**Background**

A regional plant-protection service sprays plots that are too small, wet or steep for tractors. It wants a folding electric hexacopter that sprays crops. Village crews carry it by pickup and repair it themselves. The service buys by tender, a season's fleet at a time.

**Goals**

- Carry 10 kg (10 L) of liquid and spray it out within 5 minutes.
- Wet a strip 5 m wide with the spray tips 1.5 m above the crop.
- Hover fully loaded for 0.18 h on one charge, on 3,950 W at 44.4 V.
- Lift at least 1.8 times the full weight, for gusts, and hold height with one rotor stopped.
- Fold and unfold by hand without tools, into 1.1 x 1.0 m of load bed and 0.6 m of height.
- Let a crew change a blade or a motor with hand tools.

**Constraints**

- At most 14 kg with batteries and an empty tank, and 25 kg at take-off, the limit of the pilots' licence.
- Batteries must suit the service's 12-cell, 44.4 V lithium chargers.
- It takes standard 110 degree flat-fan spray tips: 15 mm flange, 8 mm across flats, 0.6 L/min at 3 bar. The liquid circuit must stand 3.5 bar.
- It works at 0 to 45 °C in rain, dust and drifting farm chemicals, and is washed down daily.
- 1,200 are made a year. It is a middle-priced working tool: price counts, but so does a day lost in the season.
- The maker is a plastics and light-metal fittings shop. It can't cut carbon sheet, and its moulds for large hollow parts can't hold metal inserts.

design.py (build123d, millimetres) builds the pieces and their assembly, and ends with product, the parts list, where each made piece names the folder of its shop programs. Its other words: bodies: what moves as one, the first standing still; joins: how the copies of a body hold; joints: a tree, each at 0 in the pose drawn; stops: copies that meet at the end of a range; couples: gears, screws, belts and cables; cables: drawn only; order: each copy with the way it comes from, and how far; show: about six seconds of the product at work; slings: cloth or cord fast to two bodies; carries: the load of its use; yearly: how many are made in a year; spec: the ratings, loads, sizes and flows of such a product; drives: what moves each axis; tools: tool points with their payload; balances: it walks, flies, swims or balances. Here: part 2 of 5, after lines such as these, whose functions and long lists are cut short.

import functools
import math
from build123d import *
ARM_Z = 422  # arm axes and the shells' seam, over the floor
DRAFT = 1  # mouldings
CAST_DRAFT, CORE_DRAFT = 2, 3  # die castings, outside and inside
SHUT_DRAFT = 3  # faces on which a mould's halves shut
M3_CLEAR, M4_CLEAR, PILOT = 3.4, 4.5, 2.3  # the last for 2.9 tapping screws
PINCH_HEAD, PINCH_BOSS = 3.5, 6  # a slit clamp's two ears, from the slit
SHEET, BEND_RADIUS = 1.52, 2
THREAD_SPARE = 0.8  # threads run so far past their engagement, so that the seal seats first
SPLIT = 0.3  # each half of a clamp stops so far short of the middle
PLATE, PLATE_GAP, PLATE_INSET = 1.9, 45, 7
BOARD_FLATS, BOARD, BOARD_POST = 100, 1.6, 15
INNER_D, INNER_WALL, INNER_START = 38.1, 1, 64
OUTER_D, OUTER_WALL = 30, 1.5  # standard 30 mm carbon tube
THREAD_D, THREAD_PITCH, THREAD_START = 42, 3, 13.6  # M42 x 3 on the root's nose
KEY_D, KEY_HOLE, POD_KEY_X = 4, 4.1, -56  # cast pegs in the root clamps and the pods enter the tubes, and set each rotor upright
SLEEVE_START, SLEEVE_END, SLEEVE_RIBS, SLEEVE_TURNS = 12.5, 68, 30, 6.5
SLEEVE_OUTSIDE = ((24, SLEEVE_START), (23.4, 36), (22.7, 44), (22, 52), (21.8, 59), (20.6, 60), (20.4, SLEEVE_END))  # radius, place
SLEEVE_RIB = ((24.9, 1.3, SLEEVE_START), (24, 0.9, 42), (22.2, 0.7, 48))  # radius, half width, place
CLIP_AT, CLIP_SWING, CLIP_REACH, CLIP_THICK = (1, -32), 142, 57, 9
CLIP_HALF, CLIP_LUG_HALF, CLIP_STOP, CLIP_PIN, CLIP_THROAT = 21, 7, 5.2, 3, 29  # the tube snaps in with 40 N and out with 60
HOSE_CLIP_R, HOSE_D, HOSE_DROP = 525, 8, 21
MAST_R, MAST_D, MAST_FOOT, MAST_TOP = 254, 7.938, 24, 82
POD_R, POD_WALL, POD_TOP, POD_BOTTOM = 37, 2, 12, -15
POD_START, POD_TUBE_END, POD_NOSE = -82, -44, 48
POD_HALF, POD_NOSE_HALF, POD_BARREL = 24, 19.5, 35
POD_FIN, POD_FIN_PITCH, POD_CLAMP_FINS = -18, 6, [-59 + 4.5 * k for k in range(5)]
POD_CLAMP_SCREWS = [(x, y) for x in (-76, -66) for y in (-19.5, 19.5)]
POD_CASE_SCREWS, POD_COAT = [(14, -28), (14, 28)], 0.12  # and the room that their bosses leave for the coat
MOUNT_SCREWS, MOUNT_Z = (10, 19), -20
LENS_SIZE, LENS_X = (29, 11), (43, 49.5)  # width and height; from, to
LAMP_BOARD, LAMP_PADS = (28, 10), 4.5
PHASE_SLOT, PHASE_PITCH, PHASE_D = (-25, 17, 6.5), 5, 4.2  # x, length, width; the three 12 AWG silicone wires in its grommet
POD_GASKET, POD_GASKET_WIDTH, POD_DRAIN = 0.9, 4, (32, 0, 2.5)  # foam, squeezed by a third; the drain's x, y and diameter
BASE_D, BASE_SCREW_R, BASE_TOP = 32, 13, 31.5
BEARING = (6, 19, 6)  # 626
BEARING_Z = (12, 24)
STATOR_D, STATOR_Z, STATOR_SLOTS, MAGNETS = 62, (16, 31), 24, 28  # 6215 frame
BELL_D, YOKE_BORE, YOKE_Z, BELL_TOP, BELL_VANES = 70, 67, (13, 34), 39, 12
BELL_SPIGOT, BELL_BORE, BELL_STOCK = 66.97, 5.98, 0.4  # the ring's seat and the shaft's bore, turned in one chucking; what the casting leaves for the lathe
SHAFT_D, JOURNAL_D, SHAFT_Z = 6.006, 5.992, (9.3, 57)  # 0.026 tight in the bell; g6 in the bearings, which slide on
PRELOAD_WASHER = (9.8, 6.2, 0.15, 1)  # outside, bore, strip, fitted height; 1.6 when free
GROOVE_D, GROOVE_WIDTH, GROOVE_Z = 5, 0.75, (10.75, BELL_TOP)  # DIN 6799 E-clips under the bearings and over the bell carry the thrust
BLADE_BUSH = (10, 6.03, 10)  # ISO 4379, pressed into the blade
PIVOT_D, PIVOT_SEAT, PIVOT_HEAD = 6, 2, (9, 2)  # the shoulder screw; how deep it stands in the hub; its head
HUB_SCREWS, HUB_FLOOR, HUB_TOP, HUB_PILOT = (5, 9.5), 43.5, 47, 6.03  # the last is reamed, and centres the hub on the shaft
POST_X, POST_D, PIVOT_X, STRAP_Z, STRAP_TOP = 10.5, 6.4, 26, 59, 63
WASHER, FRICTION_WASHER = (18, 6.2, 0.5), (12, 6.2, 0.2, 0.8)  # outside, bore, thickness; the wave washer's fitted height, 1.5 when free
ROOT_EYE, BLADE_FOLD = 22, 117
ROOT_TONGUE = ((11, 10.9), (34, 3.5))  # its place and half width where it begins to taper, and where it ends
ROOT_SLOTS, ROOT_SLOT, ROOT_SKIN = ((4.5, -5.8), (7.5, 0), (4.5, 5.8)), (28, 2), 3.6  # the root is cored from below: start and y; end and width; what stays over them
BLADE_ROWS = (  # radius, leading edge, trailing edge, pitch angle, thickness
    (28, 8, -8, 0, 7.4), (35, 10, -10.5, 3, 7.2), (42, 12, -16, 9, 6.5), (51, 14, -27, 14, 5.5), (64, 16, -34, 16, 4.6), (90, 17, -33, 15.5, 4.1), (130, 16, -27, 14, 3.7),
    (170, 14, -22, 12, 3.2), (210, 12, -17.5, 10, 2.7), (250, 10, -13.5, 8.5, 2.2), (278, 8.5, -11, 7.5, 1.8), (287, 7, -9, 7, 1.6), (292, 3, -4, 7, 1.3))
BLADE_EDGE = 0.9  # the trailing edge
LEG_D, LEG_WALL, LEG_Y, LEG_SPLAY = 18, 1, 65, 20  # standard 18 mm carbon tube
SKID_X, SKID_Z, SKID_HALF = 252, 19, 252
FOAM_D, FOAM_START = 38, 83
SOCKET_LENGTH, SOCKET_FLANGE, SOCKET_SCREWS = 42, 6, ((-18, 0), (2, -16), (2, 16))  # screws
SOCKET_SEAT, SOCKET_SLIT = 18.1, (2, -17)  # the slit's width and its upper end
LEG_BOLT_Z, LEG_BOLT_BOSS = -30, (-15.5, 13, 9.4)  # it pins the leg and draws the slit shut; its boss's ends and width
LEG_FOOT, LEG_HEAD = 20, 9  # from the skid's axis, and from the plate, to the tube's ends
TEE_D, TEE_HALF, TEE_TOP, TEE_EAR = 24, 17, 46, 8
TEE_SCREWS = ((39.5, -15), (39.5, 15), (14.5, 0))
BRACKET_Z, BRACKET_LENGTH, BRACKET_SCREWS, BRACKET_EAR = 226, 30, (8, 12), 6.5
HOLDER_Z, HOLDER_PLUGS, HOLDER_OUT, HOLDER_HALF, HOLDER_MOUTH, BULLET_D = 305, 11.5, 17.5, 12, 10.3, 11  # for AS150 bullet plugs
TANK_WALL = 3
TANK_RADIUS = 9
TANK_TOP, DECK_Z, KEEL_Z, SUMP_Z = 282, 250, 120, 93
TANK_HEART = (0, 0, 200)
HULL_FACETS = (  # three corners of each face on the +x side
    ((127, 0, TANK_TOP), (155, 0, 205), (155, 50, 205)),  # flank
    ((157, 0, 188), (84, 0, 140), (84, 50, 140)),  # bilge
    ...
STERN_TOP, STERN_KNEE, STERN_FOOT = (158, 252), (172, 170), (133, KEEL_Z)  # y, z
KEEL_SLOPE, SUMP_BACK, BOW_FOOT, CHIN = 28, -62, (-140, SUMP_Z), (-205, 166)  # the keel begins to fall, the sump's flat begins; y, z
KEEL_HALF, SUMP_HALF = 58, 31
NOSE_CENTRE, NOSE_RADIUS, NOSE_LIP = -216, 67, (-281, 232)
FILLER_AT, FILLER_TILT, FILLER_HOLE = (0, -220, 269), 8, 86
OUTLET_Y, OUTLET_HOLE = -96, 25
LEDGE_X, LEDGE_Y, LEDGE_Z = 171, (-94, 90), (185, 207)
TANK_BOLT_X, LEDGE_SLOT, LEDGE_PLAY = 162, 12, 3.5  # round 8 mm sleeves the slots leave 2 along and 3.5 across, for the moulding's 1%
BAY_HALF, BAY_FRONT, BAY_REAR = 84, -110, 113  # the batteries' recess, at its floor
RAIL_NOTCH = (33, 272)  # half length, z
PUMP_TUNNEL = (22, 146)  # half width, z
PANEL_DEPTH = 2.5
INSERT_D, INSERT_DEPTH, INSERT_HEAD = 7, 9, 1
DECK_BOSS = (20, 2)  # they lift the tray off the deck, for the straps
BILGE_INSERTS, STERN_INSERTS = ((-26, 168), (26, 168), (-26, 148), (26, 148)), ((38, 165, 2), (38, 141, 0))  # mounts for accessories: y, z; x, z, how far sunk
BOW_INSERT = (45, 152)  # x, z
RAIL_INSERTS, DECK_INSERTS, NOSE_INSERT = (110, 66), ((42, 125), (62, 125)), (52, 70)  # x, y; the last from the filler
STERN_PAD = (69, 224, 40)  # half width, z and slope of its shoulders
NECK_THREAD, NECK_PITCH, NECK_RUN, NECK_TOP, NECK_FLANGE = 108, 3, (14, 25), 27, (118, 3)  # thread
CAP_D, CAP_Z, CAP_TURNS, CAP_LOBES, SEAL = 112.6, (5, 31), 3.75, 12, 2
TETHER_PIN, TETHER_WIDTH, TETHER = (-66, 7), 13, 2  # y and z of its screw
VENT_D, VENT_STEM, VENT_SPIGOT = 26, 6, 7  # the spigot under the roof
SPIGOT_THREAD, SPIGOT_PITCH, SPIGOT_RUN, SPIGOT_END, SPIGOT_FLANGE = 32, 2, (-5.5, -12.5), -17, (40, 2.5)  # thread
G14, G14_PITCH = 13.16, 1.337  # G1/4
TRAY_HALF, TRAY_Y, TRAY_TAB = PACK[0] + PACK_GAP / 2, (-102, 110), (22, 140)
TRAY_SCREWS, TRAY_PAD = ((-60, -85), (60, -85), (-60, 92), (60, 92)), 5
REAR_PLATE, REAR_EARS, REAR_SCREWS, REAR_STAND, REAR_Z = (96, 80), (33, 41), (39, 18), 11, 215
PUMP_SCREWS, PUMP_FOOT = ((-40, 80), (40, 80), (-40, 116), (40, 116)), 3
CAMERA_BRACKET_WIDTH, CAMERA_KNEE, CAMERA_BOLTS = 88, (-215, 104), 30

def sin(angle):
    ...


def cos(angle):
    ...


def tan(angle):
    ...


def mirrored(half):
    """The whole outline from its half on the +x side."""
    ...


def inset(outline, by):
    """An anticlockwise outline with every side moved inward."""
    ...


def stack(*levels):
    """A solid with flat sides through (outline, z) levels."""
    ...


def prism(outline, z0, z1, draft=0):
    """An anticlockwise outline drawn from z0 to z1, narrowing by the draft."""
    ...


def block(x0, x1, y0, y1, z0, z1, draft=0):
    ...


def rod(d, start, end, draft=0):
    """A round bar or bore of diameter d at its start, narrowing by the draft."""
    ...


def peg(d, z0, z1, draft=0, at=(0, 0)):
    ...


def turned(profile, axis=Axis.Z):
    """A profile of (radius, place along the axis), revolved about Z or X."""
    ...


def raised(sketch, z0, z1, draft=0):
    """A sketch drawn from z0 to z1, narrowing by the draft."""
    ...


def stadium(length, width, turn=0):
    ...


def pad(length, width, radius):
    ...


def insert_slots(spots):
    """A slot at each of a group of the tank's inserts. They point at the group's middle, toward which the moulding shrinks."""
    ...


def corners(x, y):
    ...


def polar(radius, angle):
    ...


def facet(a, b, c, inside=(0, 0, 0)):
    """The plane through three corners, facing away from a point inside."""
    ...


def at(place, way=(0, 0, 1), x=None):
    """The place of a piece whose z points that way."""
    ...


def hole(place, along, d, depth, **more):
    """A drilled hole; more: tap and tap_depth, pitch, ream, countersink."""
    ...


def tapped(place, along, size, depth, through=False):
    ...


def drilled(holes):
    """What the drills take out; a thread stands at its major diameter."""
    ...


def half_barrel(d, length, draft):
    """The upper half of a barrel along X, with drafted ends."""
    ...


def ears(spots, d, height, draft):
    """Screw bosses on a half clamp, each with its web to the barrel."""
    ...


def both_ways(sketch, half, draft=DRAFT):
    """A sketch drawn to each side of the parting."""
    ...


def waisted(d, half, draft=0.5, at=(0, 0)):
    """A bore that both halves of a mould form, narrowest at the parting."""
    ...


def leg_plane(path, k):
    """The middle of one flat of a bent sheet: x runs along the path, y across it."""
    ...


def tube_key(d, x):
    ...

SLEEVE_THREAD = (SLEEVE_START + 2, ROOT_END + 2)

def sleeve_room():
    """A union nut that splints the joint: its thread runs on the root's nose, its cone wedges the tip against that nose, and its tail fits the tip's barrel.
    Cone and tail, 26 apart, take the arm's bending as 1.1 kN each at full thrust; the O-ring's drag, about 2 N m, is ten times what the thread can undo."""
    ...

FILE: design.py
def sleeve_moulding():
    with BuildPart() as sleeve:
        add(turned([(0, SLEEVE_START), *SLEEVE_OUTSIDE, (0, SLEEVE_END)]))
        with BuildPart(mode=Mode.PRIVATE) as rib:
            add(stack(*(([(21, -half), (r, -half), (r, half), (21, half)], z) for r, half, z in SLEEVE_RIB)))
        with PolarLocations(0, SLEEVE_RIBS):
            add(rib.part)
        add(sleeve_room(), mode=Mode.SUBTRACT)
    return sleeve.part


def make_lock_sleeve():
    with BuildPart() as sleeve:
        add(sleeve_moulding())
        add(peg(THREAD_D, *SLEEVE_THREAD), mode=Mode.SUBTRACT)
    return sleeve.part


def clip_moulding():
    """Flat, with its pin along Y and its jaw toward -x."""
    jaw, half = -CLIP_REACH, CLIP_THICK / 2
    edge = [(half, CLIP_HALF), (-8, CLIP_HALF), (-27, 13.5), (-38, 14), (jaw + 3, 20.5), (jaw - 9, 19.2), (jaw - 17, 18), (jaw - 24, 20), (jaw - 24, 17), (jaw - 15, 15),
            (jaw - 4.2, CLIP_THROAT / 2)]
    with BuildPart() as clip:
        with BuildSketch(mode=Mode.PRIVATE) as outline:
            with BuildLine():
                Polyline(*edge)
                ThreePointArc(edge[-1], (jaw + OUTER_D / 2 + 0.1, 0), (edge[-1][0], -edge[-1][1]))
                Polyline(*((x, -y) for x, y in reversed(edge)), (half, -CLIP_LUG_HALF - 0.1), (-CLIP_STOP, -CLIP_LUG_HALF - 0.1), (-CLIP_STOP, CLIP_LUG_HALF + 0.1),
                         (half, CLIP_LUG_HALF + 0.1), edge[0])
            make_face()
            fillet(outline.vertices().filter_by(lambda v: (round(v.X, 1), round(abs(v.Y), 1)) in edge[1:7]), 12)
        add(both_ways(outline.sketch, half))
        add(rod(CLIP_THICK, (0, -30, 0), (0, 30, 0)) + block(-100, 0, -30, 30, -half, half), mode=Mode.INTERSECT)
        for side, way in corners(1, 1):
            add([block(-7.3, -2.4, *sorted((side * 9.2, side * 18.6)), way * half, way * 1.2, DRAFT),
                 block(-3, half + 1, *sorted((side * 12, side * 16)), way * half, way * 2.4, DRAFT),
                 peg(3.6, way * half, way * 1.2, DRAFT, (-42.5, side * 11.8))], mode=Mode.SUBTRACT)
        for x0, x1, high in ((-15, -8.5, 15), (-23, -16.5, 12), (-31, -24.5, 10.5), (-39, -32.5, 10.5)):
            for k in range(4):
                y = high * (k / 2 - 1)
                add([block(x0, x1, y + 0.7, y + high / 2 - 0.7, way * half, way * 1.2, DRAFT) for way in (1, -1)], mode=Mode.SUBTRACT)
    return clip.part


def clip_holes():
    return [hole((0, CLIP_HALF * way, 0), (0, -way, 0), CLIP_PIN, CLIP_HALF - 4) for way in (1, -1)]


def make_transport_clip():
    with BuildPart() as clip:
        add(clip_moulding())
        add(drilled(clip_holes()), mode=Mode.SUBTRACT)
    return clip.part


HOSE_CLIP_SCREW, MAST_SCREW = HOSE_DROP + 8.5, INNER_D / 2 + 7


def hose_clip_moulding():
    with BuildPart() as clip:
        with BuildSketch(mode=Mode.PRIVATE) as outline:
            Circle(OUTER_D / 2 + 2.5)
            with Locations((0, -HOSE_DROP)):
                Circle(HOSE_D / 2 + 2.2)
            with Locations(((PINCH_HEAD - PINCH_BOSS) / 2, -HOSE_CLIP_SCREW + 1)):
                Rectangle(PINCH_HEAD + PINCH_BOSS, 10)
        add(both_ways(outline.sketch, 4))
        add([waisted(OUTER_D, 4), waisted(HOSE_D + 0.2, 4, at=(0, -HOSE_DROP)), *slit(-40, -10, 4)], mode=Mode.SUBTRACT)
    return clip.part


def slit(y0, y1, half):
    return [block(-0.7, 0.7, y0, y1, 0, way * half, -DRAFT) for way in (1, -1)]


def pinch_holes(y):
    """Across a slit: clearance in one ear and a pilot in the other."""
    return [hole((PINCH_HEAD, y, 0), (-1, 0, 0), 1.7, PINCH_HEAD + PINCH_BOSS + 2), hole((PINCH_HEAD, y, 0), (-1, 0, 0), 2.4, PINCH_HEAD + 0.3)]


def make_hose_clip():
    with BuildPart() as clip:
        add(hose_clip_moulding())
        add(drilled(pinch_holes(-HOSE_CLIP_SCREW)), mode=Mode.SUBTRACT)
    return clip.part


def mast_clamp_moulding():
    """Its ears point to -y and the mast's socket to +x."""
    with BuildPart() as clamp:
        with BuildSketch(mode=Mode.PRIVATE) as outline:
            Circle(INNER_D / 2 + 2.8)
            with Locations(((PINCH_HEAD - PINCH_BOSS) / 2, -MAST_SCREW + 1.5)):
                Rectangle(PINCH_HEAD + PINCH_BOSS, 11)
        add(both_ways(outline.sketch, 6))
        add(rod(MAST_D + 4, (INNER_D / 2, 0, 0), (MAST_FOOT + 12, 0, 0)))
        add([waisted(INNER_D, 6.5), *slit(-40, -10, 6), mast_socket()], mode=Mode.SUBTRACT)
    return clamp.part


def mast_socket():
    return rod(MAST_D + 0.3, (MAST_FOOT + 12, 0, 0), (MAST_FOOT, 0, 0), 0.6)


def make_mast_clamp():
    with BuildPart() as clamp:
        add(mast_clamp_moulding())
        add(drilled(pinch_holes(-MAST_SCREW)), mode=Mode.SUBTRACT)
    return clamp.part


def make_mast():
    with BuildPart() as mast:
        Cylinder(MAST_D / 2, MAST_TOP - MAST_FOOT, align=(Align.CENTER, Align.CENTER, Align.MIN))
    return mast.part


def make_mast_plate():
    with BuildPart() as plate:
        add(turned([(0, 2.5), (21, 2.5), (21, 1), (19.5, 0), (6, 0), (5.7, -5), (MAST_D / 2 + 0.1, -5), (MAST_D / 2 + 0.03, 0), (0, 0)]))
    return plate.part


# ---------------------------------------------------------------- pods and rotors

EYE = STRAP_Z - HUB_TOP - 2 * WASHER[2] - FRICTION_WASHER[3]  # the root's thickness
BLADE_Z = STRAP_Z - WASHER[2] - EYE / 2


def pod_plan(wall=0):
    """The case round the controller, with its lamp nose and its neck."""
    with BuildSketch() as plan:
        Circle(POD_R - wall)
        Polygon(*inset([(10, -31), (POD_NOSE, -POD_NOSE_HALF), (POD_NOSE, POD_NOSE_HALF), (10, 31)], wall), align=None)
        Polygon(*inset([(POD_TUBE_END + 2, -22), (-10, -34), (-10, 34), (POD_TUBE_END + 2, 22)], wall), align=None)
    return plan.sketch

def pod_half(way, height):
    """What both shells share: the case and half of the tube's clamp."""
    with BuildPart() as half:
        add(raised(pod_plan(), way * SPLIT, height, CAST_DRAFT))
        add(rod(POD_BARREL, (POD_START, 0, 0), (-30, 0, 0)) & block(POD_START, -36, -30, 30, way * SPLIT, way * 20, CAST_DRAFT))
        add(block(POD_START + 0.5, POD_TUBE_END + 6, -POD_HALF, POD_HALF, way * SPLIT, way * 3.5, CAST_DRAFT))
        add([peg(7, way, way * POD_COAT, at=spot) for spot in POD_CASE_SCREWS])  # the halves bear here, and pivot onto the tube
    return half.part


def pod_room(way, height):
    room = raised(pod_plan(POD_WALL), 0, height - way * POD_WALL, CORE_DRAFT)
    if way > 0:
        room = room.split(nose_slope().offset(-POD_WALL), Keep.BOTTOM)
    bosses = [s for x, y in POD_CASE_SCREWS for s in (peg(9, height, 0, CORE_DRAFT, (x, y)), block(x - 2.5, x + 2.5, *sorted((y, 1.3 * y)), height, 0, CORE_DRAFT))]
    return room.cut(*bosses)


def pod_seat(way):
    """The arm tube's seat, and the wires' way on from its shoulder."""
    seat = rod(OUTER_D, (POD_START - 1, 0, 0), (POD_TUBE_END + 2, 0, 0)) & block(POD_START - 9, POD_TUBE_END + 0.8, -20, 20, 0, way * 16, CORE_DRAFT)
    return seat + rod(18, (POD_TUBE_END - 1, 0, 0), (-34, 0, 0))


def nose_slope():
    return facet((38, 0, POD_TOP), (POD_NOSE, 0, 4), (POD_NOSE, 10, 4))


def pod_fins(way, height):
    fins = [block(x - 1, x + 1, 0.3 - POD_HALF, POD_HALF - 0.3, way * 3, height, CAST_DRAFT) for x in POD_CLAMP_FINS]
    return fins + [peg(8, way * 3, height, CAST_DRAFT, spot) for spot in POD_CLAMP_SCREWS]


def pod_top_casting():
    x, length, width = PHASE_SLOT
    with BuildPart() as shell:
        add(pod_half(1, POD_TOP))
        add(pod_fins(1, 10))
        split(bisect_by=nose_slope(), keep=Keep.BOTTOM)
        add([pod_room(1, POD_TOP), pod_seat(1), peg(16.2, POD_TOP - 3, POD_TOP, CORE_DRAFT)], mode=Mode.SUBTRACT)
        add(raised(stadium(length, width, 90), POD_TOP - 3, POD_TOP, CORE_DRAFT).moved(Location((x, 0, 0))), mode=Mode.SUBTRACT)
        add(tube_key(OUTER_D, POD_KEY_X))
    return shell.part


def base_screws():
    return [polar(BASE_SCREW_R, a) for a in (45, 135, 225, 315)]


def pod_top_holes():
    return [*(hole((*spot, 10), (0, 0, -1), M3_CLEAR, 12) for spot in POD_CLAMP_SCREWS), *(hole((*spot, POD_TOP), (0, 0, -1), M3_CLEAR, 5) for spot in base_screws()),
            *(tapped((*spot, 0), (0, 0, 1), 3, 7.5) for spot in POD_CASE_SCREWS)]


def make_pod_top():
    with BuildPart() as shell:
        add(pod_top_casting())
        add(drilled(pod_top_holes()), mode=Mode.SUBTRACT)
    return shell.part


def lens_notch():
    width, height = LENS_SIZE
    return block(POD_NOSE - 4, POD_NOSE + 4, -width / 2 - 0.7, width / 2 + 0.7, 0, -height - SPLIT, SHUT_DRAFT)


def pod_bottom_casting():
    with BuildPart() as shell:
        add(pod_half(-1, POD_BOTTOM))
        add(pod_fins(-1, -11))
        for x in range(-30, 31, POD_FIN_PITCH):
            half = min((POD_R - 1.5) ** 2 - (abs(x) + 1) ** 2, 34**2) ** 0.5
            add(block(x - 1, x + 1, -half, half, POD_BOTTOM + 0.5, POD_FIN, CORE_DRAFT))
        add([peg(8, POD_BOTTOM + 0.5, MOUNT_Z, CAST_DRAFT, spot) for spot in corners(*MOUNT_SCREWS)])
        add([peg(8.5, POD_BOTTOM + 0.5, POD_FIN - 0.5, CAST_DRAFT, spot) for spot in POD_CASE_SCREWS])
        add(block(-4, 4, POD_R - 1, POD_R, -SPLIT, -SPLIT - 2.2))  # the gate's land
        add([pod_room(-1, POD_BOTTOM), pod_seat(-1), lens_notch()], mode=Mode.SUBTRACT)
    return shell.part


def pod_bottom_holes():
    return [*(tapped((*spot, -SPLIT), (0, 0, -1), 3, 10.7, True) for spot in POD_CLAMP_SCREWS),
            *(tapped((*spot, MOUNT_Z), (0, 0, 1), 3, 7.2, True) for spot in corners(*MOUNT_SCREWS)),
            *(hole((*spot, POD_FIN - 0.5), (0, 0, 1), M3_CLEAR, 21) for spot in POD_CASE_SCREWS), hole((*POD_DRAIN[:2], POD_BOTTOM), (0, 0, 1), POD_DRAIN[2], 5)]


def make_pod_bottom():
    with BuildPart() as shell:
        add(pod_bottom_casting())
        add(drilled(pod_bottom_holes()), mode=Mode.SUBTRACT)
    return shell.part


def make_pod_gasket():
    """It runs round the case, over the lens, and along both sides of the tube."""
    with BuildPart() as gasket:
        with BuildSketch():
            add(pod_plan(0.2))
            with Locations(((POD_START + POD_TUBE_END + 7) / 2, 0)):
                Rectangle(POD_TUBE_END + 5 - POD_START, 2 * POD_HALF - 0.4)
            add(pod_plan(POD_GASKET_WIDTH), mode=Mode.SUBTRACT)
            with Locations((POD_TUBE_END, 0)):
                Rectangle(2 * (POD_TUBE_END - POD_START), OUTER_D, align=(Align.MAX, Align.CENTER), mode=Mode.SUBTRACT)
                Rectangle(20, 18, mode=Mode.SUBTRACT)
            with Locations(*POD_CASE_SCREWS):
                Circle(3.7, mode=Mode.SUBTRACT)
            with Locations(*POD_CLAMP_SCREWS):
                Circle(M3_CLEAR / 2, mode=Mode.SUBTRACT)
        extrude(amount=POD_GASKET)
    return gasket.part


def make_phase_grommet():
    """Pushed into the roof's slot from inside; z = 0 is the roof's underside."""
    _, length, width = PHASE_SLOT
    with BuildPart() as grommet:
        add(raised(stadium(length + 3, width + 3, 90), 0, -1.2))
        add(raised(stadium(length + 0.2, width + 0.2, 90), 0, POD_WALL, CORE_DRAFT))
        with GridLocations(0, PHASE_PITCH, 1, 3):
            Hole(PHASE_D / 2 - 0.1)
    return grommet.part


def lens_room():
    width, height = LENS_SIZE
    return raised(pad(width - 3, height - 3, 1), 0, LENS_X[1] - LENS_X[0] - 1.6, DRAFT)


def make_lens():
    """It looks along z, from its flange."""
    width, height = LENS_SIZE
    depth = LENS_X[1] - LENS_X[0]
    with BuildPart() as lens:
        add(raised(pad(width, height, 1.5), 0, depth, DRAFT))
        add(raised(pad(width + 4, height - 2, 1), 0, 2, DRAFT))
        add(lens_room(), mode=Mode.SUBTRACT)
        with Locations(*((x * width / 6, 0, depth) for x in (-1, 1))):
            Cylinder(0.4, height, rotation=(90, 0, 0), mode=Mode.SUBTRACT)
    return lens.part


def make_lamp_board():
    with BuildPart() as board:
        Box(*LAMP_BOARD, BOARD, align=(Align.CENTER, Align.CENTER, Align.MIN))
    return board.part


def base_outside():
    return [(BASE_D / 2 + 2.5, POD_TOP), (BASE_D / 2 + 2.5, STATOR_Z[0]), (BASE_D / 2 - 0.02, STATOR_Z[0]), (BASE_D / 2 - 0.02, BASE_TOP - 0.5), (BASE_D / 2 - 0.52, BASE_TOP)]


def base_inside():
    seat, lip = BEARING[1] / 2 - 0.005, BEARING_Z[1] + BEARING[2]  # N7
    return [(seat - 1.5, BASE_TOP), (seat - 1.5, lip), (seat, lip), (seat, POD_TOP + 0.4), (seat + 0.4, POD_TOP)]


def base_holes():
    return [tapped((*spot, POD_TOP), (0, 0, 1), 3, 7) for spot in base_screws()]


def make_motor_base():
    with BuildPart() as base:
        add(turned([*base_outside(), *base_inside()]))
        add(drilled(base_holes()), mode=Mode.SUBTRACT)
    return base.part


SPACER_RING = (18.9, 16, BEARING_Z[1] - BEARING_Z[0] - BEARING[2])  # outside, bore, length


def make_bearing_spacer():
    d, bore, length = SPACER_RING
    with BuildPart() as ring:
        Cylinder(d / 2, length, align=(Align.CENTER, Align.CENTER, Align.MIN))
        Hole(bore / 2)
    return ring.part


def shaft_profile():
    (low, high), r, journal = SHAFT_Z, SHAFT_D / 2, JOURNAL_D / 2
    lower, upper = ([(land, z), (GROOVE_D / 2, z), (GROOVE_D / 2, z + GROOVE_WIDTH), (land, z + GROOVE_WIDTH)] for z, land in zip(GROOVE_Z, (journal, r)))
    return [(0, low), (journal - 0.4, low), (journal, low + 0.4), *lower, (journal, BELL_FOOT - 0.5), (r, BELL_FOOT), *upper, (r, high - 0.4), (r - 0.4, high), (0, high)]


def make_motor_shaft():
    with BuildPart() as shaft:
        add(turned(shaft_profile()))
    return shaft.part


BELL_FOOT = BEARING_Z[1] + BEARING[2] + PRELOAD_WASHER[3]  # a wave washer under its boss takes up the stack's scatter and preloads both bearings


BELL_R, BELL_UNDER, SPIGOT_TIP = BELL_D / 2 - 0.5, BELL_TOP - 2.6, STATOR_Z[1] + 0.4


def bell_face(stock=0):
    """From the axis over the top to the rim."""
    return [(0, BELL_TOP + stock), (15, BELL_TOP + stock), (BELL_R - 1 + stock, BELL_TOP - 0.8 + stock), (BELL_R + stock, BELL_TOP - 1.8 + stock)]


def bell_seat():
    """From the rim over the ring's shoulder and down the fingers that centre it, to their lead-in."""
    r = BELL_SPIGOT / 2
    return [(BELL_R, YOKE_Z[1]), (r, YOKE_Z[1]), (r, SPIGOT_TIP + 0.3), (r - 0.3, SPIGOT_TIP)]


def bell_casting():
    s, under, inner, foot = BELL_STOCK, BELL_UNDER, YOKE_BORE / 2 - 2.4, BELL_FOOT - BELL_STOCK
    with BuildPart() as bell:
        add(turned([*bell_face(s), (BELL_R + s, under), (14.5, under), (14.2, BASE_TOP + 1), (5.2, BASE_TOP + 1), (4.8, foot), (0, foot)]))
        with PolarLocations(0, BELL_VANES, 15):
            add(block(inner, BELL_R + s - 0.15, -3, 3, under + 0.1, YOKE_Z[1] - s, CAST_DRAFT))
            add(block(inner + 0.1, BELL_SPIGOT / 2 + s, -2.9, 2.9, YOKE_Z[1] - s, SPIGOT_TIP, CAST_DRAFT))
            add(block(13, inner + 0.4, -0.9, 0.9, under + 0.1, under - 1.8, CORE_DRAFT))
    return bell.part


def bell_holes():
    return [tapped((*spot, BELL_TOP), (0, 0, -1), 3, 6.5, True) for spot in corners(*HUB_SCREWS)]


def make_bell():
    """Turned all over its outside. The ring's seat, its shoulder and the shaft's bore come from one chucking, and run true within 0.02."""
    r = BELL_BORE / 2
    with BuildPart() as bell:
        add(bell_casting())
        add(turned([(r, BELL_TOP), *bell_face()[1:], *bell_seat(), (BELL_SPIGOT / 2 - 0.3, BELL_FOOT), (r + 0.3, BELL_FOOT), (r, BELL_FOOT + 0.3)]), mode=Mode.INTERSECT)
        add(drilled(bell_holes()), mode=Mode.SUBTRACT)
    return bell.part


PIVOTS = [(-PIVOT_X, 0), (PIVOT_X, 0)]
PIVOT_SHOULDER, PIVOT_THREAD = STRAP_TOP - PIVOT_HEAD[1] - HUB_TOP + PIVOT_SEAT, 6


def hub_recess():
    """It keeps the upper E-clip in its groove."""
    return peg(12, BELL_TOP, BELL_TOP + 1.2, CORE_DRAFT)


def hub_casting():
    with BuildPart() as hub:
        add(raised(stadium(2 * PIVOT_X + WASHER[0] + 2, 16), BELL_TOP, HUB_FLOOR - 0.5, CAST_DRAFT))
        add(raised(pad(18, 27, 4), BELL_TOP, HUB_FLOOR, CAST_DRAFT))
        for side in (-1, 1):
            add(peg(WASHER[0] + 0.6, BELL_TOP, HUB_TOP, CAST_DRAFT, (side * PIVOT_X, 0)))
            add(peg(POST_D, BELL_TOP, STRAP_Z, 1.5, (side * POST_X, 0)))
            add(peg(3.2, HUB_TOP, BELL_TOP, CAST_DRAFT, (side * PIVOT_X, 0)), mode=Mode.SUBTRACT)
        add(hub_recess(), mode=Mode.SUBTRACT)
    return hub.part


def hub_holes():
    down = (0, 0, -1)
    return [*(hole((*spot, HUB_FLOOR), down, M3_CLEAR, 6) for spot in corners(*HUB_SCREWS)),
            *(tapped((side * PIVOT_X, 0, HUB_TOP), down, 4, HUB_TOP - BELL_TOP, True) for side in (-1, 1)), *(tapped((side * POST_X, 0, STRAP_Z), down, 3, 7) for side in (-1, 1))]


def make_propeller_hub():
    with BuildPart() as hub:
        add(hub_casting())
        add(drilled(hub_holes()), mode=Mode.SUBTRACT)
        with Locations(*((*spot, HUB_TOP) for spot in PIVOTS)):
            Hole(PIVOT_D / 2, PIVOT_SEAT)
        add(peg(HUB_PILOT, BELL_TOP, HUB_FLOOR), mode=Mode.SUBTRACT)
    return hub.part


def strap_casting():
    head, deep = PIVOT_HEAD
    with BuildPart() as strap:
        add(raised(stadium(2 * PIVOT_X + WASHER[0] + 1, WASHER[0] + 0.6), STRAP_Z, STRAP_Z + 2.3, CAST_DRAFT))
        add(raised(stadium(2 * PIVOT_X + 14, 14), STRAP_Z + 2.3, STRAP_TOP, 10))
        add([peg(head + 0.8, STRAP_TOP, STRAP_TOP - deep, CORE_DRAFT, spot) for spot in PIVOTS], mode=Mode.SUBTRACT)
    return strap.part


def strap_holes():
    down = (0, 0, -1)
    return [*(hole((side * x, 0, STRAP_TOP), down, d, 7) for side in (-1, 1) for x, d in ((POST_X, M3_CLEAR), (4, 2))),
            *(hole((*spot, STRAP_TOP), down, 5.8, 9, ream=PIVOT_D + 0.02) for spot in PIVOTS)]


def make_propeller_strap():
    with BuildPart() as strap:
        add(strap_casting())
        add(drilled(strap_holes()), mode=Mode.SUBTRACT)
    return strap.part


def blade_rows():
    """The rows at even steps, closer at root and tip."""
    radii = [*range(28, 70, 6), *range(70, 270, 22), 278, 283, 287, 290, 292]
    def value(r, k):
        def line(x):
            a, b = next(((a, b) for a, b in zip(BLADE_ROWS, BLADE_ROWS[1:]) if x <= b[0]), BLADE_ROWS[-2:])
            return a[k] + (b[k] - a[k]) * (x - a[0]) / (b[0] - a[0])
        step = min(3, r - radii[0], radii[-1] - r)
        return (line(r - step) + 2 * line(r) + line(r + step)) / 4
    return [(r, *(value(r, k) for k in range(1, 5))) for r in radii]


def mean_line(r, lead, trail, angle, t, hand=1):
    """The middle of a section, at a share t of its chord."""
    y = lead + (trail - lead) * t
    return Vector(r - PIVOT_X, hand * y, y * tan(angle) + angle / 3.2 * t * (1 - t))


def aerofoil(r, lead, trail, angle, thick):
    def point(t, side):
        half = (thick - BLADE_EDGE * 0.35) * 1.3 * t**0.5 * (1 - t) + BLADE_EDGE / 2 * t**0.5
        return mean_line(r, lead, trail, angle, t) + Vector(0, 0, side * half)
    shares = (0, 0.03, 0.12, 0.3, 0.5, 0.75, 1)
    skins = [Edge.make_spline([point(t, side) for t in shares], parameters=[t**0.5 for t in shares]) for side in (1, -1)]
    return Wire([*skins, Edge.make_line(point(1, 1), point(1, -1))])


@functools.cache
def solid_blade():
    """An anticlockwise blade along +x from its pivot. Its eye runs out into the blade as a tapered tongue."""
    half, r, ((start, wide), (end, narrow)) = EYE / 2, ROOT_EYE / 2, ROOT_TONGUE
    with BuildPart() as root:
        with BuildSketch(mode=Mode.PRIVATE) as eye:
            with BuildLine():
                Polyline((0, -r), (start, -wide), (end, -narrow), (end, narrow), (start, wide), (0, r))
                ThreePointArc((0, r), (-r, 0), (0, -r))
            make_face()
        add(both_ways(eye.sketch, half, 2))
        for z0, z1 in ((half, 2), (-half, -0.2)):
            split(bisect_by=facet((start, 0, z0), (start, 5, z0), (end, 0, z1)), keep=Keep.BOTTOM)
    with BuildPart() as blade:
        add(Solid.make_loft([aerofoil(*row) for row in blade_rows()]))
        add(root.part)
        add(block(-r, 1 - r, -1.6, 1.6, -2.1, 2.1))  # the gate's land
    return blade.part


def root_slots():
    """Their floors run under the blade's back, at an even skin."""
    (end, width), slots = ROOT_SLOT, []
    for start, y in ROOT_SLOTS:
        near, far = (Vector(x, y, solid_blade().find_intersection_points(Axis((x, y, 20), DOWN))[0][0].Z - ROOT_SKIN) for x in (ROOT_TONGUE[0][0], end))
        slot = raised(stadium(end - start, width), -EYE / 2 - 1, near.Z, DRAFT).moved(Pos((start + end) / 2, y))
        slots.append(slot.split(facet(near, near + Vector(0, 1), far, (start, y, -9)), Keep.BOTTOM))
    return slots


def make_blade_anticlockwise():
    with BuildPart() as blade:
        add(solid_blade())
        add([waisted(BLADE_BUSH[0] - 0.04, EYE / 2), *root_slots()], mode=Mode.SUBTRACT)
    return blade.part


def make_blade_clockwise():
    with BuildPart() as blade:
        add(make_blade_anticlockwise().mirror(Plane.XZ))
    return blade.part


# ---------------------------------------------------------------- landing gear

SOCKET_Z = ARM_Z - PLATE_GAP / 2 - PLATE
LEG_LENGTH = (SOCKET_Z - SKID_Z) / cos(LEG_SPLAY) - LEG_FOOT - LEG_HEAD


def leg_x(z):
    return SKID_X - (z - SKID_Z) * tan(LEG_SPLAY)


def on_leg(side, y, z, way=1):
    """A place on a leg's axis: x runs up the leg, z outboard, or inboard if way is -1."""
    return at((side * leg_x(z), y, z), (way * side * cos(LEG_SPLAY), 0, way * sin(LEG_SPLAY)), (-side * sin(LEG_SPLAY), 0, cos(LEG_SPLAY)))


PLATE_FACE = Plane((0, 0, 0), x_dir=(cos(LEG_SPLAY), 0, -sin(LEG_SPLAY)), z_dir=(sin(LEG_SPLAY), 0, cos(LEG_SPLAY)))  # the bottom plate, as the socket sees it


def socket_casting():
    """The leg runs down -z, and +x is outboard."""
    outline = [(-23, -6), (-3, -19.6), (7, -19.6), (15, -7), (15, 7), (7, 19.6), (-3, 19.6), (-23, 6)]
    (inner, outer, width), (gap, top) = LEG_BOLT_BOSS, SOCKET_SLIT
    with BuildPart() as socket:
        add(prism([(x * cos(LEG_SPLAY) - 0.5, y) for x, y in inset(outline, -0.6)], 10, -20, 1.5).split(PLATE_FACE.offset(-SOCKET_FLANGE)))
        add(peg(TEE_D + 1.6, 10, -SOCKET_LENGTH, 1))
        add(block(inner, outer, -width / 2, width / 2, LEG_BOLT_Z - 5, 10, -1))
        split(bisect_by=PLATE_FACE, keep=Keep.BOTTOM)
        add([socket_bore(), block(-gap / 2, gap / 2, -15, 15, top, -SOCKET_LENGTH - 1, -1.5)], mode=Mode.SUBTRACT)
    return socket.part


def socket_bore():
    """As cored: the lead-in, the seat with its stock, and the shoulder that the leg stands on."""
    r = SOCKET_SEAT / 2
    return turned([(0, -SOCKET_LENGTH), (r + 0.7, -SOCKET_LENGTH), (r - 0.2, 0.9 - SOCKET_LENGTH), (r - 0.9, -LEG_HEAD - 0.4), (7.6, -LEG_HEAD - 0.4), (7, 12), (0, 12)])


def socket_holes():
    inner, outer, _ = LEG_BOLT_BOSS
    return [hole((outer, 0, LEG_BOLT_Z), (-1, 0, 0), 4.1, 8), tapped((inner, 0, LEG_BOLT_Z), (1, 0, 0), 4, -inner - LEG_D / 2, True),
            *(hole(PLATE_FACE.from_local_coords(spot), -PLATE_FACE.z_dir, M3_CLEAR, SOCKET_FLANGE + 1.5) for spot in SOCKET_SCREWS)]


def make_leg_socket():
    with BuildPart() as socket:
        add(socket_casting())
        add([peg(SOCKET_SEAT, -SOCKET_LENGTH, -LEG_HEAD), *drilled(socket_holes())], mode=Mode.SUBTRACT)
    return socket.part


def make_leg():
    """Bought cut to length and drilled for its bolt."""
    with BuildPart() as leg:
        add(ring(LEG_D, LEG_D - 2 * LEG_WALL, LEG_LENGTH))
        with Locations((0, 0, LEG_LENGTH + LEG_HEAD + LEG_BOLT_Z)):
            Cylinder(2.15, LEG_D + 2, rotation=(0, 90, 0), mode=Mode.SUBTRACT)
    return leg.part


def tee_bores():
    return [rod(LEG_D, (0, -TEE_HALF - 1, 0), (0, TEE_HALF + 1, 0)), rod(LEG_D, (LEG_FOOT - 1, 0, 0), (TEE_TOP + 1, 0, 0)) & block(LEG_FOOT - 0.2, TEE_TOP + 9, -20, 20, 0, 10,
                                                                                                                                   DRAFT)]


def tee_pockets():
    return [block(5.5, 10, -4, 4, 0, 8.5, DRAFT), *(block(11.8, 17.2, *sorted((side * 3.8, side * 8.2)), 0, 5.5, DRAFT) for side in (-1, 1))]


def tee_half(hole_d):
    """The leg runs along +x and the skid along Y."""
    with BuildPart() as tee:
        add(half_barrel(TEE_D, 2 * TEE_HALF, DRAFT).rotate(Axis.Z, 90))
        add(half_barrel(TEE_D - 0.4, TEE_TOP, DRAFT).moved(Location((TEE_TOP / 2, 0, 0))))
        add(ears(TEE_SCREWS[:2], 9, TEE_EAR, DRAFT))
        add(peg(8, SPLIT, TEE_D / 2 + 0.5, DRAFT, TEE_SCREWS[2]))
        add([*tee_bores(), *tee_pockets(), *(peg(hole_d + 0.1, SPLIT, 14, 0.5, spot) for spot in TEE_SCREWS)], mode=Mode.SUBTRACT)
    return tee.part


def make_outer_tee_half():
    return tee_half(M3_CLEAR)


def make_inner_tee_half():
    return tee_half(PILOT)


def make_skid_foam():
    with BuildPart() as foam:
        Cylinder(FOAM_D / 2, SKID_HALF - FOAM_START, align=(Align.CENTER, Align.CENTER, Align.MIN))
        Hole(LEG_D / 2 - 0.2)
    return foam.part


SKID_PLUG = ((0, 0), (8.4, 0), (8.9, -0.5), (8.9, -3), (8.2, -3), (8.2, -13), (7.4, -15), (5.5, -15), (5.3, -3), (0, -3))


def make_skid_plug():
    with BuildPart() as plug:
        add(turned(SKID_PLUG))
    return plug.part


def leg_bore():
    return rod(LEG_D, (-60, 0, 0), (60, 0, 0))


def bracket_foot():
    """The face that stands on the tank's ledge; z points up, and the origin lies on the bolt."""
    up, out = Vector(cos(LEG_SPLAY), 0, -sin(LEG_SPLAY)), Vector(-sin(LEG_SPLAY), 0, -cos(LEG_SPLAY))
    return Plane(up * (LEDGE_Z[1] - BRACKET_Z) + out * (TANK_BOLT_X - leg_x(BRACKET_Z)), x_dir=out, z_dir=up)


def bracket_casting():
    """The leg runs along X, and z points at the tank."""
    half = BRACKET_LENGTH / 2
    with BuildPart() as bracket:
        add(block(-half - 4, -5, -10, 10, SPLIT, 26, CAST_DRAFT))
        add([block(-half, half - 3, y - 1.8, y + 1.8, SPLIT, 25.5, CAST_DRAFT) for y in (-7.5, 7.5)])
        add(half_barrel(TEE_D, BRACKET_LENGTH, CAST_DRAFT))
        add(ears(corners(*BRACKET_SCREWS), 7.5, BRACKET_EAR + 2, CAST_DRAFT))
        split(bisect_by=bracket_foot())
        add(leg_bore(), mode=Mode.SUBTRACT)
    return bracket.part


def bracket_holes():
    return [tapped(bracket_foot().origin, bracket_foot().z_dir, 5, 7.5, True),
            *(tapped((*spot, SPLIT), (0, 0, 1), 3, BRACKET_EAR + 1.7, True) for spot in corners(*BRACKET_SCREWS))]


def make_tank_bracket():
    with BuildPart() as bracket:
        add(bracket_casting())
        add(drilled(bracket_holes()), mode=Mode.SUBTRACT)
    return bracket.part


def leg_cap(length, spots, hole_d):
    with BuildPart() as cap:
        add(half_barrel(LEG_D + 5, length, DRAFT))
        add(ears(spots, 7.5, BRACKET_EAR + 2, DRAFT))
        add([peg(6.2, 20, BRACKET_EAR + 2, DRAFT, spot) for spot in spots], mode=Mode.SUBTRACT)
        add([leg_bore(), *(peg(hole_d + 0.1, SPLIT, 10, 0.5, spot) for spot in spots)], mode=Mode.SUBTRACT)
    return cap.part


def make_bracket_cap():
    return leg_cap(BRACKET_LENGTH, corners(*BRACKET_SCREWS), M3_CLEAR)


HOLDER_SCREWS = [(0, -BRACKET_SCREWS[1]), (0, BRACKET_SCREWS[1])]


def make_holder_strap():
    return leg_cap(14, HOLDER_SCREWS, PILOT)


def holder_bores():
    """Each opens along the leg through a narrower mouth, and its plug snaps in."""
    mouths = [prism([(x - 6, -HOLDER_MOUTH / 2), (x + 6, -HOLDER_MOUTH / 2), (x + 6, HOLDER_MOUTH / 2), (x - 6, HOLDER_MOUTH / 2)], -HOLDER_HALF - 1, HOLDER_HALF + 1, 0.5)
              for x in (-HOLDER_PLUGS - 6, HOLDER_PLUGS + 6)]
    return [*(rod(BULLET_D + 0.2, (x, HOLDER_HALF + 1, HOLDER_OUT), (x, -HOLDER_HALF - 1, HOLDER_OUT), 0.5) for x in (-HOLDER_PLUGS, HOLDER_PLUGS)),
            *(mouth.moved(Pos(0, 0, HOLDER_OUT) * Plane.XZ.location) for mouth in mouths)]


def holder_notches():
    ends = [block(*sorted((side * (HOLDER_PLUGS + 0.2), side * 30)), -20, 20, 0, HOLDER_OUT - 7.4, SHUT_DRAFT) for side in (-1, 1)]
    return ends + [block(x - 2, x + 2, y - 3, y + 3, 0, 10, DRAFT) for x, y in corners(7.6, 7)]


def make_plug_holder():
    with BuildPart() as holder:
        add(leg_cap(2 * HOLDER_PLUGS, HOLDER_SCREWS, 3.1))
        for x in (-HOLDER_PLUGS, HOLDER_PLUGS):
            stand = block(x - 7.8, x + 7.8, -HOLDER_HALF, HOLDER_HALF, SPLIT, 30, DRAFT)
            add(stand & (rod(14.8, (x, -20, HOLDER_OUT), (x, 20, HOLDER_OUT)) + block(x - 9, x + 9, -20, 20, 0, HOLDER_OUT)))
        add([leg_bore(), *holder_bores(), *holder_notches()], mode=Mode.SUBTRACT)
    return holder.part


# ---------------------------------------------------------------- tank


def both_sides(*planes):
    return [p for plane in planes for p in (plane, Plane((-plane.origin.X, plane.origin.Y, plane.origin.Z), z_dir=(-plane.z_dir.X, plane.z_dir.Y, plane.z_dir.Z)))]


def across(a, b, inside=TANK_HEART):
    """The plane through two points (y, z) of the side view."""
    return facet((0, *a), (0, *b), (50, *b), inside)


def level(z, way=1):
    return Plane((0, 0, z), z_dir=(0, 0, way))


def cushion(planes, radius, grow=0, core=None):
    """The solid behind the planes with all its edges rounded, and then grown."""
    with BuildPart() as solid:
        add(core or block(-260, 260, -340, 260, 40, 340))
        for plane in planes:
            split(bisect_by=plane.offset(-radius), keep=Keep.BOTTOM)
        offset(amount=radius + grow, kind=Kind.ARC)
    return solid.part


FILLER = Plane(FILLER_AT, x_dir=(1, 0, 0), z_dir=(0, -sin(FILLER_TILT), cos(FILLER_TILT)))
STERN, STERN_UNDER, BOW = across(STERN_TOP, STERN_KNEE), across(STERN_KNEE, STERN_FOOT), across(BOW_FOOT, CHIN)

@functools.cache
def tank_body(wall=0):
    """The tank's outside, or the face so far inside it."""
    flank, bilge, quarter, under, shoulder, cheek = (facet(*f, TANK_HEART) for f in HULL_FACETS)
    hull = cushion([level(TANK_TOP), FILLER.offset(-1.5), level(KEEL_Z + 12, -1), STERN, STERN_UNDER.offset(-2), BOW.offset(-2),
                    *both_sides(flank, bilge, quarter, under, shoulder, cheek)], TANK_RADIUS, -wall)
    keel_side = Plane((KEEL_HALF, 0, KEEL_Z), z_dir=(cos(18), 0, -sin(18)))
    keel = cushion([level(160), level(KEEL_Z, -1), STERN_UNDER, across((-60, 0), (-60, 100)), *both_sides(keel_side)], 7, -wall)
    sump_side = Plane((KEEL_HALF + 3, 0, KEEL_Z), z_dir=(cos(18), 0, -sin(18)))
    sump_chine = Plane((SUMP_HALF, 0, SUMP_Z), z_dir=(cos(50), 0, -sin(50)))
    sump = cushion([level(185), level(SUMP_Z, -1), BOW, across((KEEL_SLOPE, KEEL_Z), (SUMP_BACK, SUMP_Z)), Plane((0, 70, 0), z_dir=(0, 1, 0)),
                    *both_sides(sump_side, sump_chine, cheek.offset(-2))], TANK_RADIUS, -wall)
    with BuildPart() as snout:
        with BuildSketch(Plane.XY.offset(300)):
            with Locations((0, NOSE_CENTRE + 60)):
                SlotCenterToCenter(120, 2 * (NOSE_RADIUS - 7 + 2), rotation=90)
        extrude(amount=-180, taper=3)
    nose = cushion([FILLER, across(NOSE_LIP, CHIN), Plane((0, -135, 0), z_dir=(0, 1, 0)), level(150, -1)], 7, -wall, snout.part)
    ledge_side = Plane((LEDGE_X, 0, LEDGE_Z[0]), z_dir=(cos(3), 0, sin(3)))
    ledge_ends = [Plane((0, y, LEDGE_Z[0]), z_dir=(0, way * cos(3), sin(3))) for y, way in zip(LEDGE_Y, (-1, 1))]
    ledge = cushion([level(LEDGE_Z[1]), level(LEDGE_Z[0], -1), *ledge_ends, *both_sides(ledge_side)], 5, -wall)
    half, z, slope = STERN_PAD
    pad_sides = both_sides(Plane((half, 150, z), z_dir=(cos(20), sin(20), sin(2))), Plane((half, 150, z), z_dir=(sin(slope), sin(20), cos(slope))), under.offset(-1))
    stern_pad = cushion([STERN.offset(-1), STERN_UNDER.offset(-3), level(DECK_Z - 6), level(160, -1), Plane((0, 120, 0), z_dir=(0, -1, 0)), *pad_sides], 5, -wall)

    bay = cushion([level(DECK_Z, -1), Plane((0, BAY_FRONT, DECK_Z), z_dir=(0, -cos(8), -sin(8))), *both_sides(Plane((BAY_HALF, 0, DECK_Z), z_dir=(cos(8), 0, -sin(8))))], 4, wall)
    step = cushion([level(DECK_Z + 3, -1), Plane((0, BAY_REAR, DECK_Z + 3), z_dir=(0, -cos(30), -sin(30)))], 4, wall)
    half, z = RAIL_NOTCH
    notch = cushion([level(z, -1), *(Plane((0, way * half, z), z_dir=(0, way * cos(20), -sin(20))) for way in (-1, 1))], 4, wall)
    half, z = PUMP_TUNNEL
    tunnel = cushion([level(z), across((100, KEEL_Z - 10), (140, z), (0, 200, 100)), *both_sides(Plane((half, 0, z), z_dir=(cos(8), 0, sin(8))))], 4, wall)
    slots = [cushion([Plane((side * (TANK_BOLT_X - 4 - LEDGE_PLAY), 0, 0), z_dir=(-side, 0, 0)), level(LEDGE_Z[1] + 12), level(LEDGE_Z[0] - 12, -1),
                      *(Plane((0, y + way * LEDGE_SLOT / 2, 0), z_dir=(0, way, 0)) for way in (-1, 1))], 3, wall) for side in (-1, 1) for y in (-LEG_Y, LEG_Y)]
    panels = []
    for face, centre, half, drop in ((flank, (141, 0, 243), 24, 10), (quarter, (110, 131, 225), 13, 20)):
        for plane, side in zip(both_sides(face), (1, -1)):
            sunk = Plane(plane.origin - plane.z_dir * PANEL_DEPTH, z_dir=-plane.z_dir)
            middle, along = Vector(side * centre[0], *centre[1:]), plane.z_dir.cross(Vector(0, 0, 1)).normalized()
            edges = [Plane(middle + along * way * half, z_dir=along * way - plane.z_dir - Vector(0, 0, 0.1)) for way in (-1, 1)]
            panels.append(cushion([sunk, plane.offset(12), *edges, Plane(middle - Vector(0, 0, drop), z_dir=Vector(0, 0, -1) - plane.z_dir * 0.8)], 3, wall))
    with BuildPart() as body:
        for lump in (hull, keel, sump, nose, ledge, stern_pad):
            add(lump)
        for hollow in (bay, step, notch, tunnel, *slots, *panels):
            add(hollow, mode=Mode.SUBTRACT)
        if not wall:  # inside, the melt fills these bosses round their pockets
            d, high = DECK_BOSS
            add([peg(d, DECK_Z - 1, DECK_Z + high, 30, spot) for spot in TRAY_SCREWS])
    return body.part


STERN_MIDDLE = STERN_KNEE[0] + (STERN_TOP[0] - STERN_KNEE[0]) * (REAR_Z - STERN_KNEE[1]) / (STERN_TOP[1] - STERN_KNEE[1])
REAR_FACE = Plane((0, STERN_MIDDLE, REAR_Z), x_dir=(-1, 0, 0), z_dir=STERN.z_dir)


def camera_path():
    """The bracket's middle, as (y, z): a flange under the chin, the plate, the struts, a flange on the bow."""
    def off(a, b, along):
        point = Vector(0, *a) + (Vector(0, *b) - Vector(0, *a)).normalized() * along + across(a, b).z_dir * (INSERT_HEAD + SHEET / 2)
        return point.Y, point.Z
    return [off(CHIN, NOSE_LIP, 23), off(CHIN, NOSE_LIP, 4), CAMERA_KNEE, off(BOW_FOOT, CHIN, 34), off(BOW_FOOT, CHIN, 15)]


SIDE_VIEW = Location((0, 0, 0), (0, 0, 90))  # sets a folded piece's x along the product's y


def camera_flanges():
    """On the outer face of each flange of the camera's bracket, at its screws; z points away from the tank."""
    places = []
    for k, face, shift in ((0, across(CHIN, NOSE_LIP), -2.5), (3, BOW, 2.5)):
        middle = Plane(SIDE_VIEW * leg_plane(camera_path(), k).location)
        places += [at(middle.from_local_coords((shift, y, 0)) + face.z_dir * SHEET / 2, face.z_dir) for y in (-CAMERA_BOLTS, CAMERA_BOLTS)]
    return places


def spare_inserts():
    places = [at((*spot, TANK_TOP)) for spot in corners(*RAIL_INSERTS)]
    for side, bilge in zip((1, -1), both_sides(facet(*HULL_FACETS[1], TANK_HEART))):
        places += [at(bilge.intersect(Axis((0, y, z), (1, 0, 0))), bilge.z_dir) for y, z in BILGE_INSERTS]
        places += [at(STERN_UNDER.offset(-sunk).intersect(Axis((side * x, 0, z), (0, 1, 0))), STERN_UNDER.z_dir) for x, z, sunk in STERN_INSERTS]
        places.append(at(BOW.intersect(Axis((side * BOW_INSERT[0], 0, BOW_INSERT[1]), (0, 1, 0))), BOW.z_dir))
        places += [*(at((side * x, y, DECK_Z)) for x, y in DECK_INSERTS), FILLER.location * Pos(side * NOSE_INSERT[0], NOSE_INSERT[1])]
    return places


def insert_places():
    """On the tank's skin; z points outward."""
    return [*spare_inserts(), *(at((x, y, DECK_Z + DECK_BOSS[1])) for x, y in TRAY_SCREWS), *(at((x, y, KEEL_Z), (0, 0, -1)) for x, y in PUMP_SCREWS),
            *(REAR_FACE.location * Pos(*spot) for spot in corners(*REAR_SCREWS)), *(p * Pos(0, 0, -SHEET - INSERT_HEAD) for p in camera_flanges())]


def insert_rooms(wall=0):
    """The inserts' pockets, or the skin of that thickness that grows over the pins that form them."""
    with BuildPart() as room:
        add(peg(INSERT_D + 2 * wall, 1, -INSERT_DEPTH - wall))
        if wall:
            fillet(room.edges().group_by(Axis.Z)[0], wall)
    return [room.part.moved(place) for place in insert_places()]


def tank_holes():
    return [hole((0, OUTLET_Y, SUMP_Z), (0, 0, 1), OUTLET_HOLE, TANK_WALL + 9)]


def make_tank():
    with BuildPart() as tank:
        add(tank_body())
        add(tank_body(TANK_WALL).cut(*insert_rooms(TANK_WALL)), mode=Mode.SUBTRACT)
        add([*insert_rooms(), peg(FILLER_HOLE, -TANK_WALL - 2, 2).moved(FILLER.location), *drilled(tank_holes())], mode=Mode.SUBTRACT)
    return tank.part


def neck_moulding():
    (d, thick), r, (y, z) = NECK_FLANGE, NECK_THREAD / 2, TETHER_PIN
    with BuildPart() as neck:
        add(turned([(d / 2, 0), (d / 2, thick), (r + 0.13, thick), (r - 0.07, NECK_RUN[1] - 1.5), (r - 2.5, NECK_RUN[1]), (r - 2.6, NECK_TOP), (r - 5, NECK_TOP),
                    (r - 5.3, thick), (FILLER_HOLE / 2 - 3, thick),
                    (FILLER_HOLE / 2 - 2.6, -5), (FILLER_HOLE / 2 - 0.7, -5), (FILLER_HOLE / 2 - 0.3, 0)]))
        add(block(-10, 10, y - 5, -r, 0, thick))
        add([block(*sorted((side * (TETHER_WIDTH / 2 + 0.2), side * 10)), y - 5, y + 5, thick, z + 3.6, DRAFT) for side in (-1, 1)])
    return neck.part


def neck_holes():
    return [hole((10, *TETHER_PIN), (-1, 0, 0), 3.2, 22)]


def make_filler_neck():
    with BuildPart() as neck:
        add(neck_moulding())
        add(drilled(neck_holes()), mode=Mode.SUBTRACT)
    return neck.part


CAP_ROOF = NECK_TOP + 0.8 * SEAL  # the seal is squeezed by a fifth


NECK_MINOR = NECK_THREAD - 1.08 * NECK_PITCH


def filler_cap_room():
    r, (start, _) = NECK_THREAD / 2, NECK_RUN
    return turned([(0, CAP_Z[0]), (r + 0.4, CAP_Z[0]), (r + 0.3, start), (NECK_MINOR / 2 + 0.15, start), (NECK_MINOR / 2, CAP_ROOF), (VENT_STEM / 2 + 0.05, CAP_ROOF),
                   (VENT_STEM / 2, CAP_Z[1] + 2), (0, CAP_Z[1] + 2)])


def filler_cap_moulding():
    low, top = CAP_Z
    with BuildPart() as cap:
        with BuildSketch(mode=Mode.PRIVATE) as rim:
            Circle(CAP_D / 2 + 2)
            with PolarLocations(CAP_D / 2 + 16, CAP_LOBES, 15):
                Circle(16, mode=Mode.SUBTRACT)
        add(raised(rim.sketch, low, top, DRAFT))
        add(turned([(CAP_D / 2 - 1, top), (CAP_D / 2 - 2.5, top + 2), (CAP_D / 2 - 5, top + 2), (CAP_D / 2 - 7, top)]))
        with PolarLocations(0, 3, 90):
            add(block(10, CAP_D / 2 - 4, -1.5, 1.5, top, top + 1.8, 15))
        add(peg(VENT_D - 2, top, top + 2, 10))
        add(filler_cap_room(), mode=Mode.SUBTRACT)
    return cap.part


def make_filler_cap():
    with BuildPart() as cap:
        add(filler_cap_moulding())
        add(peg(NECK_THREAD, NECK_RUN[0], NECK_RUN[1] + THREAD_SPARE), mode=Mode.SUBTRACT)
    return cap.part


def ring(d, bore, thick):
    with BuildPart() as flat:
        Cylinder(d / 2, thick, align=(Align.CENTER, Align.CENTER, Align.MIN))
        Hole(bore / 2)
    return flat.part


def make_filler_seal():
    return ring(NECK_MINOR + 0.14, 95, SEAL)


def make_vent():
    """A button over the tether's eye; its hollow stem snaps through the cap and carries the breather valve."""
    under, r, end = CAP_Z[1] + 2 + TETHER + 0.3, VENT_STEM / 2, CAP_ROOF - VENT_SPIGOT
    with BuildPart() as vent:
        add(turned([(1, under + 3.4), (VENT_D / 2 - 2, under + 3), (VENT_D / 2, under + 1.5), (VENT_D / 2, under), (r - 0.1, under), (r - 0.1, CAP_ROOF), (r + 0.3, CAP_ROOF),
                    (r - 0.1, CAP_ROOF - 2), (r - 0.3, end), (1.7, end), (1.5, under + 1), (1, under + 1)]))
    return vent.part


def make_breather_valve():
    """A duckbill: air comes in as the tank empties, and liquid presses its lips shut. Its rim seals the vent's stem against the cap's roof."""
    r, cuff, end = VENT_STEM / 2 - 0.4, -VENT_SPIGOT - 0.5, -VENT_SPIGOT - 9
    with BuildPart() as valve:
        add(turned([(0, 0.2), (r + 4, 0.2), (r + 4, -1.2), (r + 1.8, -1.2), (r + 1.8, end), (0, end)]))
        for side in (-1, 1):
            split(bisect_by=facet((0, side * (r + 1.9), cuff), (0, side * 0.6, end), (1, side * 0.6, end), (0, 0, cuff)), keep=Keep.BOTTOM)
        add(turned([(0, 0.2), (r + 0.8, 0.2), (r + 0.8, 0), (r, -2), (r, cuff), (0, cuff)]), mode=Mode.SUBTRACT)
        add(stack(*((corners(r - 0.6, half), z) for half, z in ((1.5, cuff), (0.03, end)))), mode=Mode.SUBTRACT)
    return valve.part


def tether_moulding():
    y, z = TETHER_PIN
    deck = CAP_Z[1] + 2 + TETHER / 2
    with BuildPart() as tether:
        with BuildSketch(Plane.YZ):
            with BuildLine():
                Line((10, deck), (-14, deck))
                ThreePointArc((-14, deck), (-22, deck + 1), (-30, deck + 4))
                TangentArc((-30, deck + 4), (-52, deck + 10), tangent=(-cos(28), sin(28)))
                knee = TangentArc((-52, deck + 10), (-80, 20), tangent=(-1, 0.04))
                TangentArc((-80, 20), (y, z), tangent=knee % 1)
            trace(line_width=TETHER)
            with Locations((y, z)):
                Circle(3.6)
                Circle(1.55, mode=Mode.SUBTRACT)
        extrude(amount=TETHER_WIDTH / 2, both=True)
    return tether.part


def make_tether():
    with BuildPart() as tether:
        add(tether_moulding())
        add(peg(VENT_STEM + 0.4, CAP_Z[1], CAP_Z[1] + 6), mode=Mode.SUBTRACT)
    return tether.part


def make_outlet_spigot():
    (d, thick), r = SPIGOT_FLANGE, SPIGOT_THREAD / 2
    with BuildPart() as spigot:
        add(turned([(d / 2, 0), (d / 2, -thick), (r + 0.04, -thick), (r - 0.04, SPIGOT_RUN[1] + 1.3), (r - 1.3, SPIGOT_RUN[1]), (r - 1.4, SPIGOT_END), (r - 4, SPIGOT_END),
                    (r - 4.3, -thick), (OUTLET_HOLE / 2 - 2.2, -thick),
                    (OUTLET_HOLE / 2 - 2, 3), (OUTLET_HOLE / 2 - 0.4, 3), (OUTLET_HOLE / 2 - 0.2, 0)]))
    return spigot.part


OUTLET_FLOOR = SPIGOT_END - 0.8 * SEAL
OUTLET_FACE = OUTLET_FLOOR - 2.4


SPIGOT_MINOR = SPIGOT_THREAD - 1.08 * SPIGOT_PITCH


def outlet_cap_moulding():
    r, (start, _), boss = SPIGOT_THREAD / 2, SPIGOT_RUN, OUTLET_FACE + 6
    with BuildPart() as cap:
        add(turned([(r + 3, -3.5), (r + 0.3, -3.5), (r + 0.2, start), (SPIGOT_MINOR / 2 + 0.12, start), (SPIGOT_MINOR / 2, OUTLET_FLOOR), (9.62, OUTLET_FLOOR), (9.5, boss),
                    (5.7, boss), (5.6, OUTLET_FACE),
                    (r + 2.7, OUTLET_FACE)]))
        with PolarLocations(0, 16):
            add(block(r + 2, r + 4.8, -1.2, 1.2, -3.5, OUTLET_FACE + 1, DRAFT))
    return cap.part


def outlet_holes():
    return [hole((0, 0, OUTLET_FACE), (0, 0, 1), 11.8, 16, tap=G14, pitch=G14_PITCH, tap_depth=10.5)]


def make_outlet_cap():
    with BuildPart() as cap:
        add(outlet_cap_moulding())
        add([peg(SPIGOT_THREAD, SPIGOT_RUN[0], SPIGOT_RUN[1] - THREAD_SPARE), *drilled(outlet_holes())], mode=Mode.SUBTRACT)
    return cap.part


def make_outlet_seal():
    return ring(29.6, 25.2, SEAL)


def make_battery_tray():
    (front, rear), (tab, end) = TRAY_Y, TRAY_TAB
    with BuildPart() as tray:
        with BuildSketch():
            Polygon(*mirrored([(TRAY_HALF, front), (TRAY_HALF, rear), (tab + 14, rear), (tab, end)]), align=None)
            fillet(vertices(), 5)
            add(insert_slots(TRAY_SCREWS), mode=Mode.SUBTRACT)
            with GridLocations(60, 60, 2, 3):
                RectangleRounded(48, 50, 8, mode=Mode.SUBTRACT)
            with Locations((0, end - 13)):
                SlotOverall(26, 10, mode=Mode.SUBTRACT)
        extrude(amount=SHEET)
    return tray.part
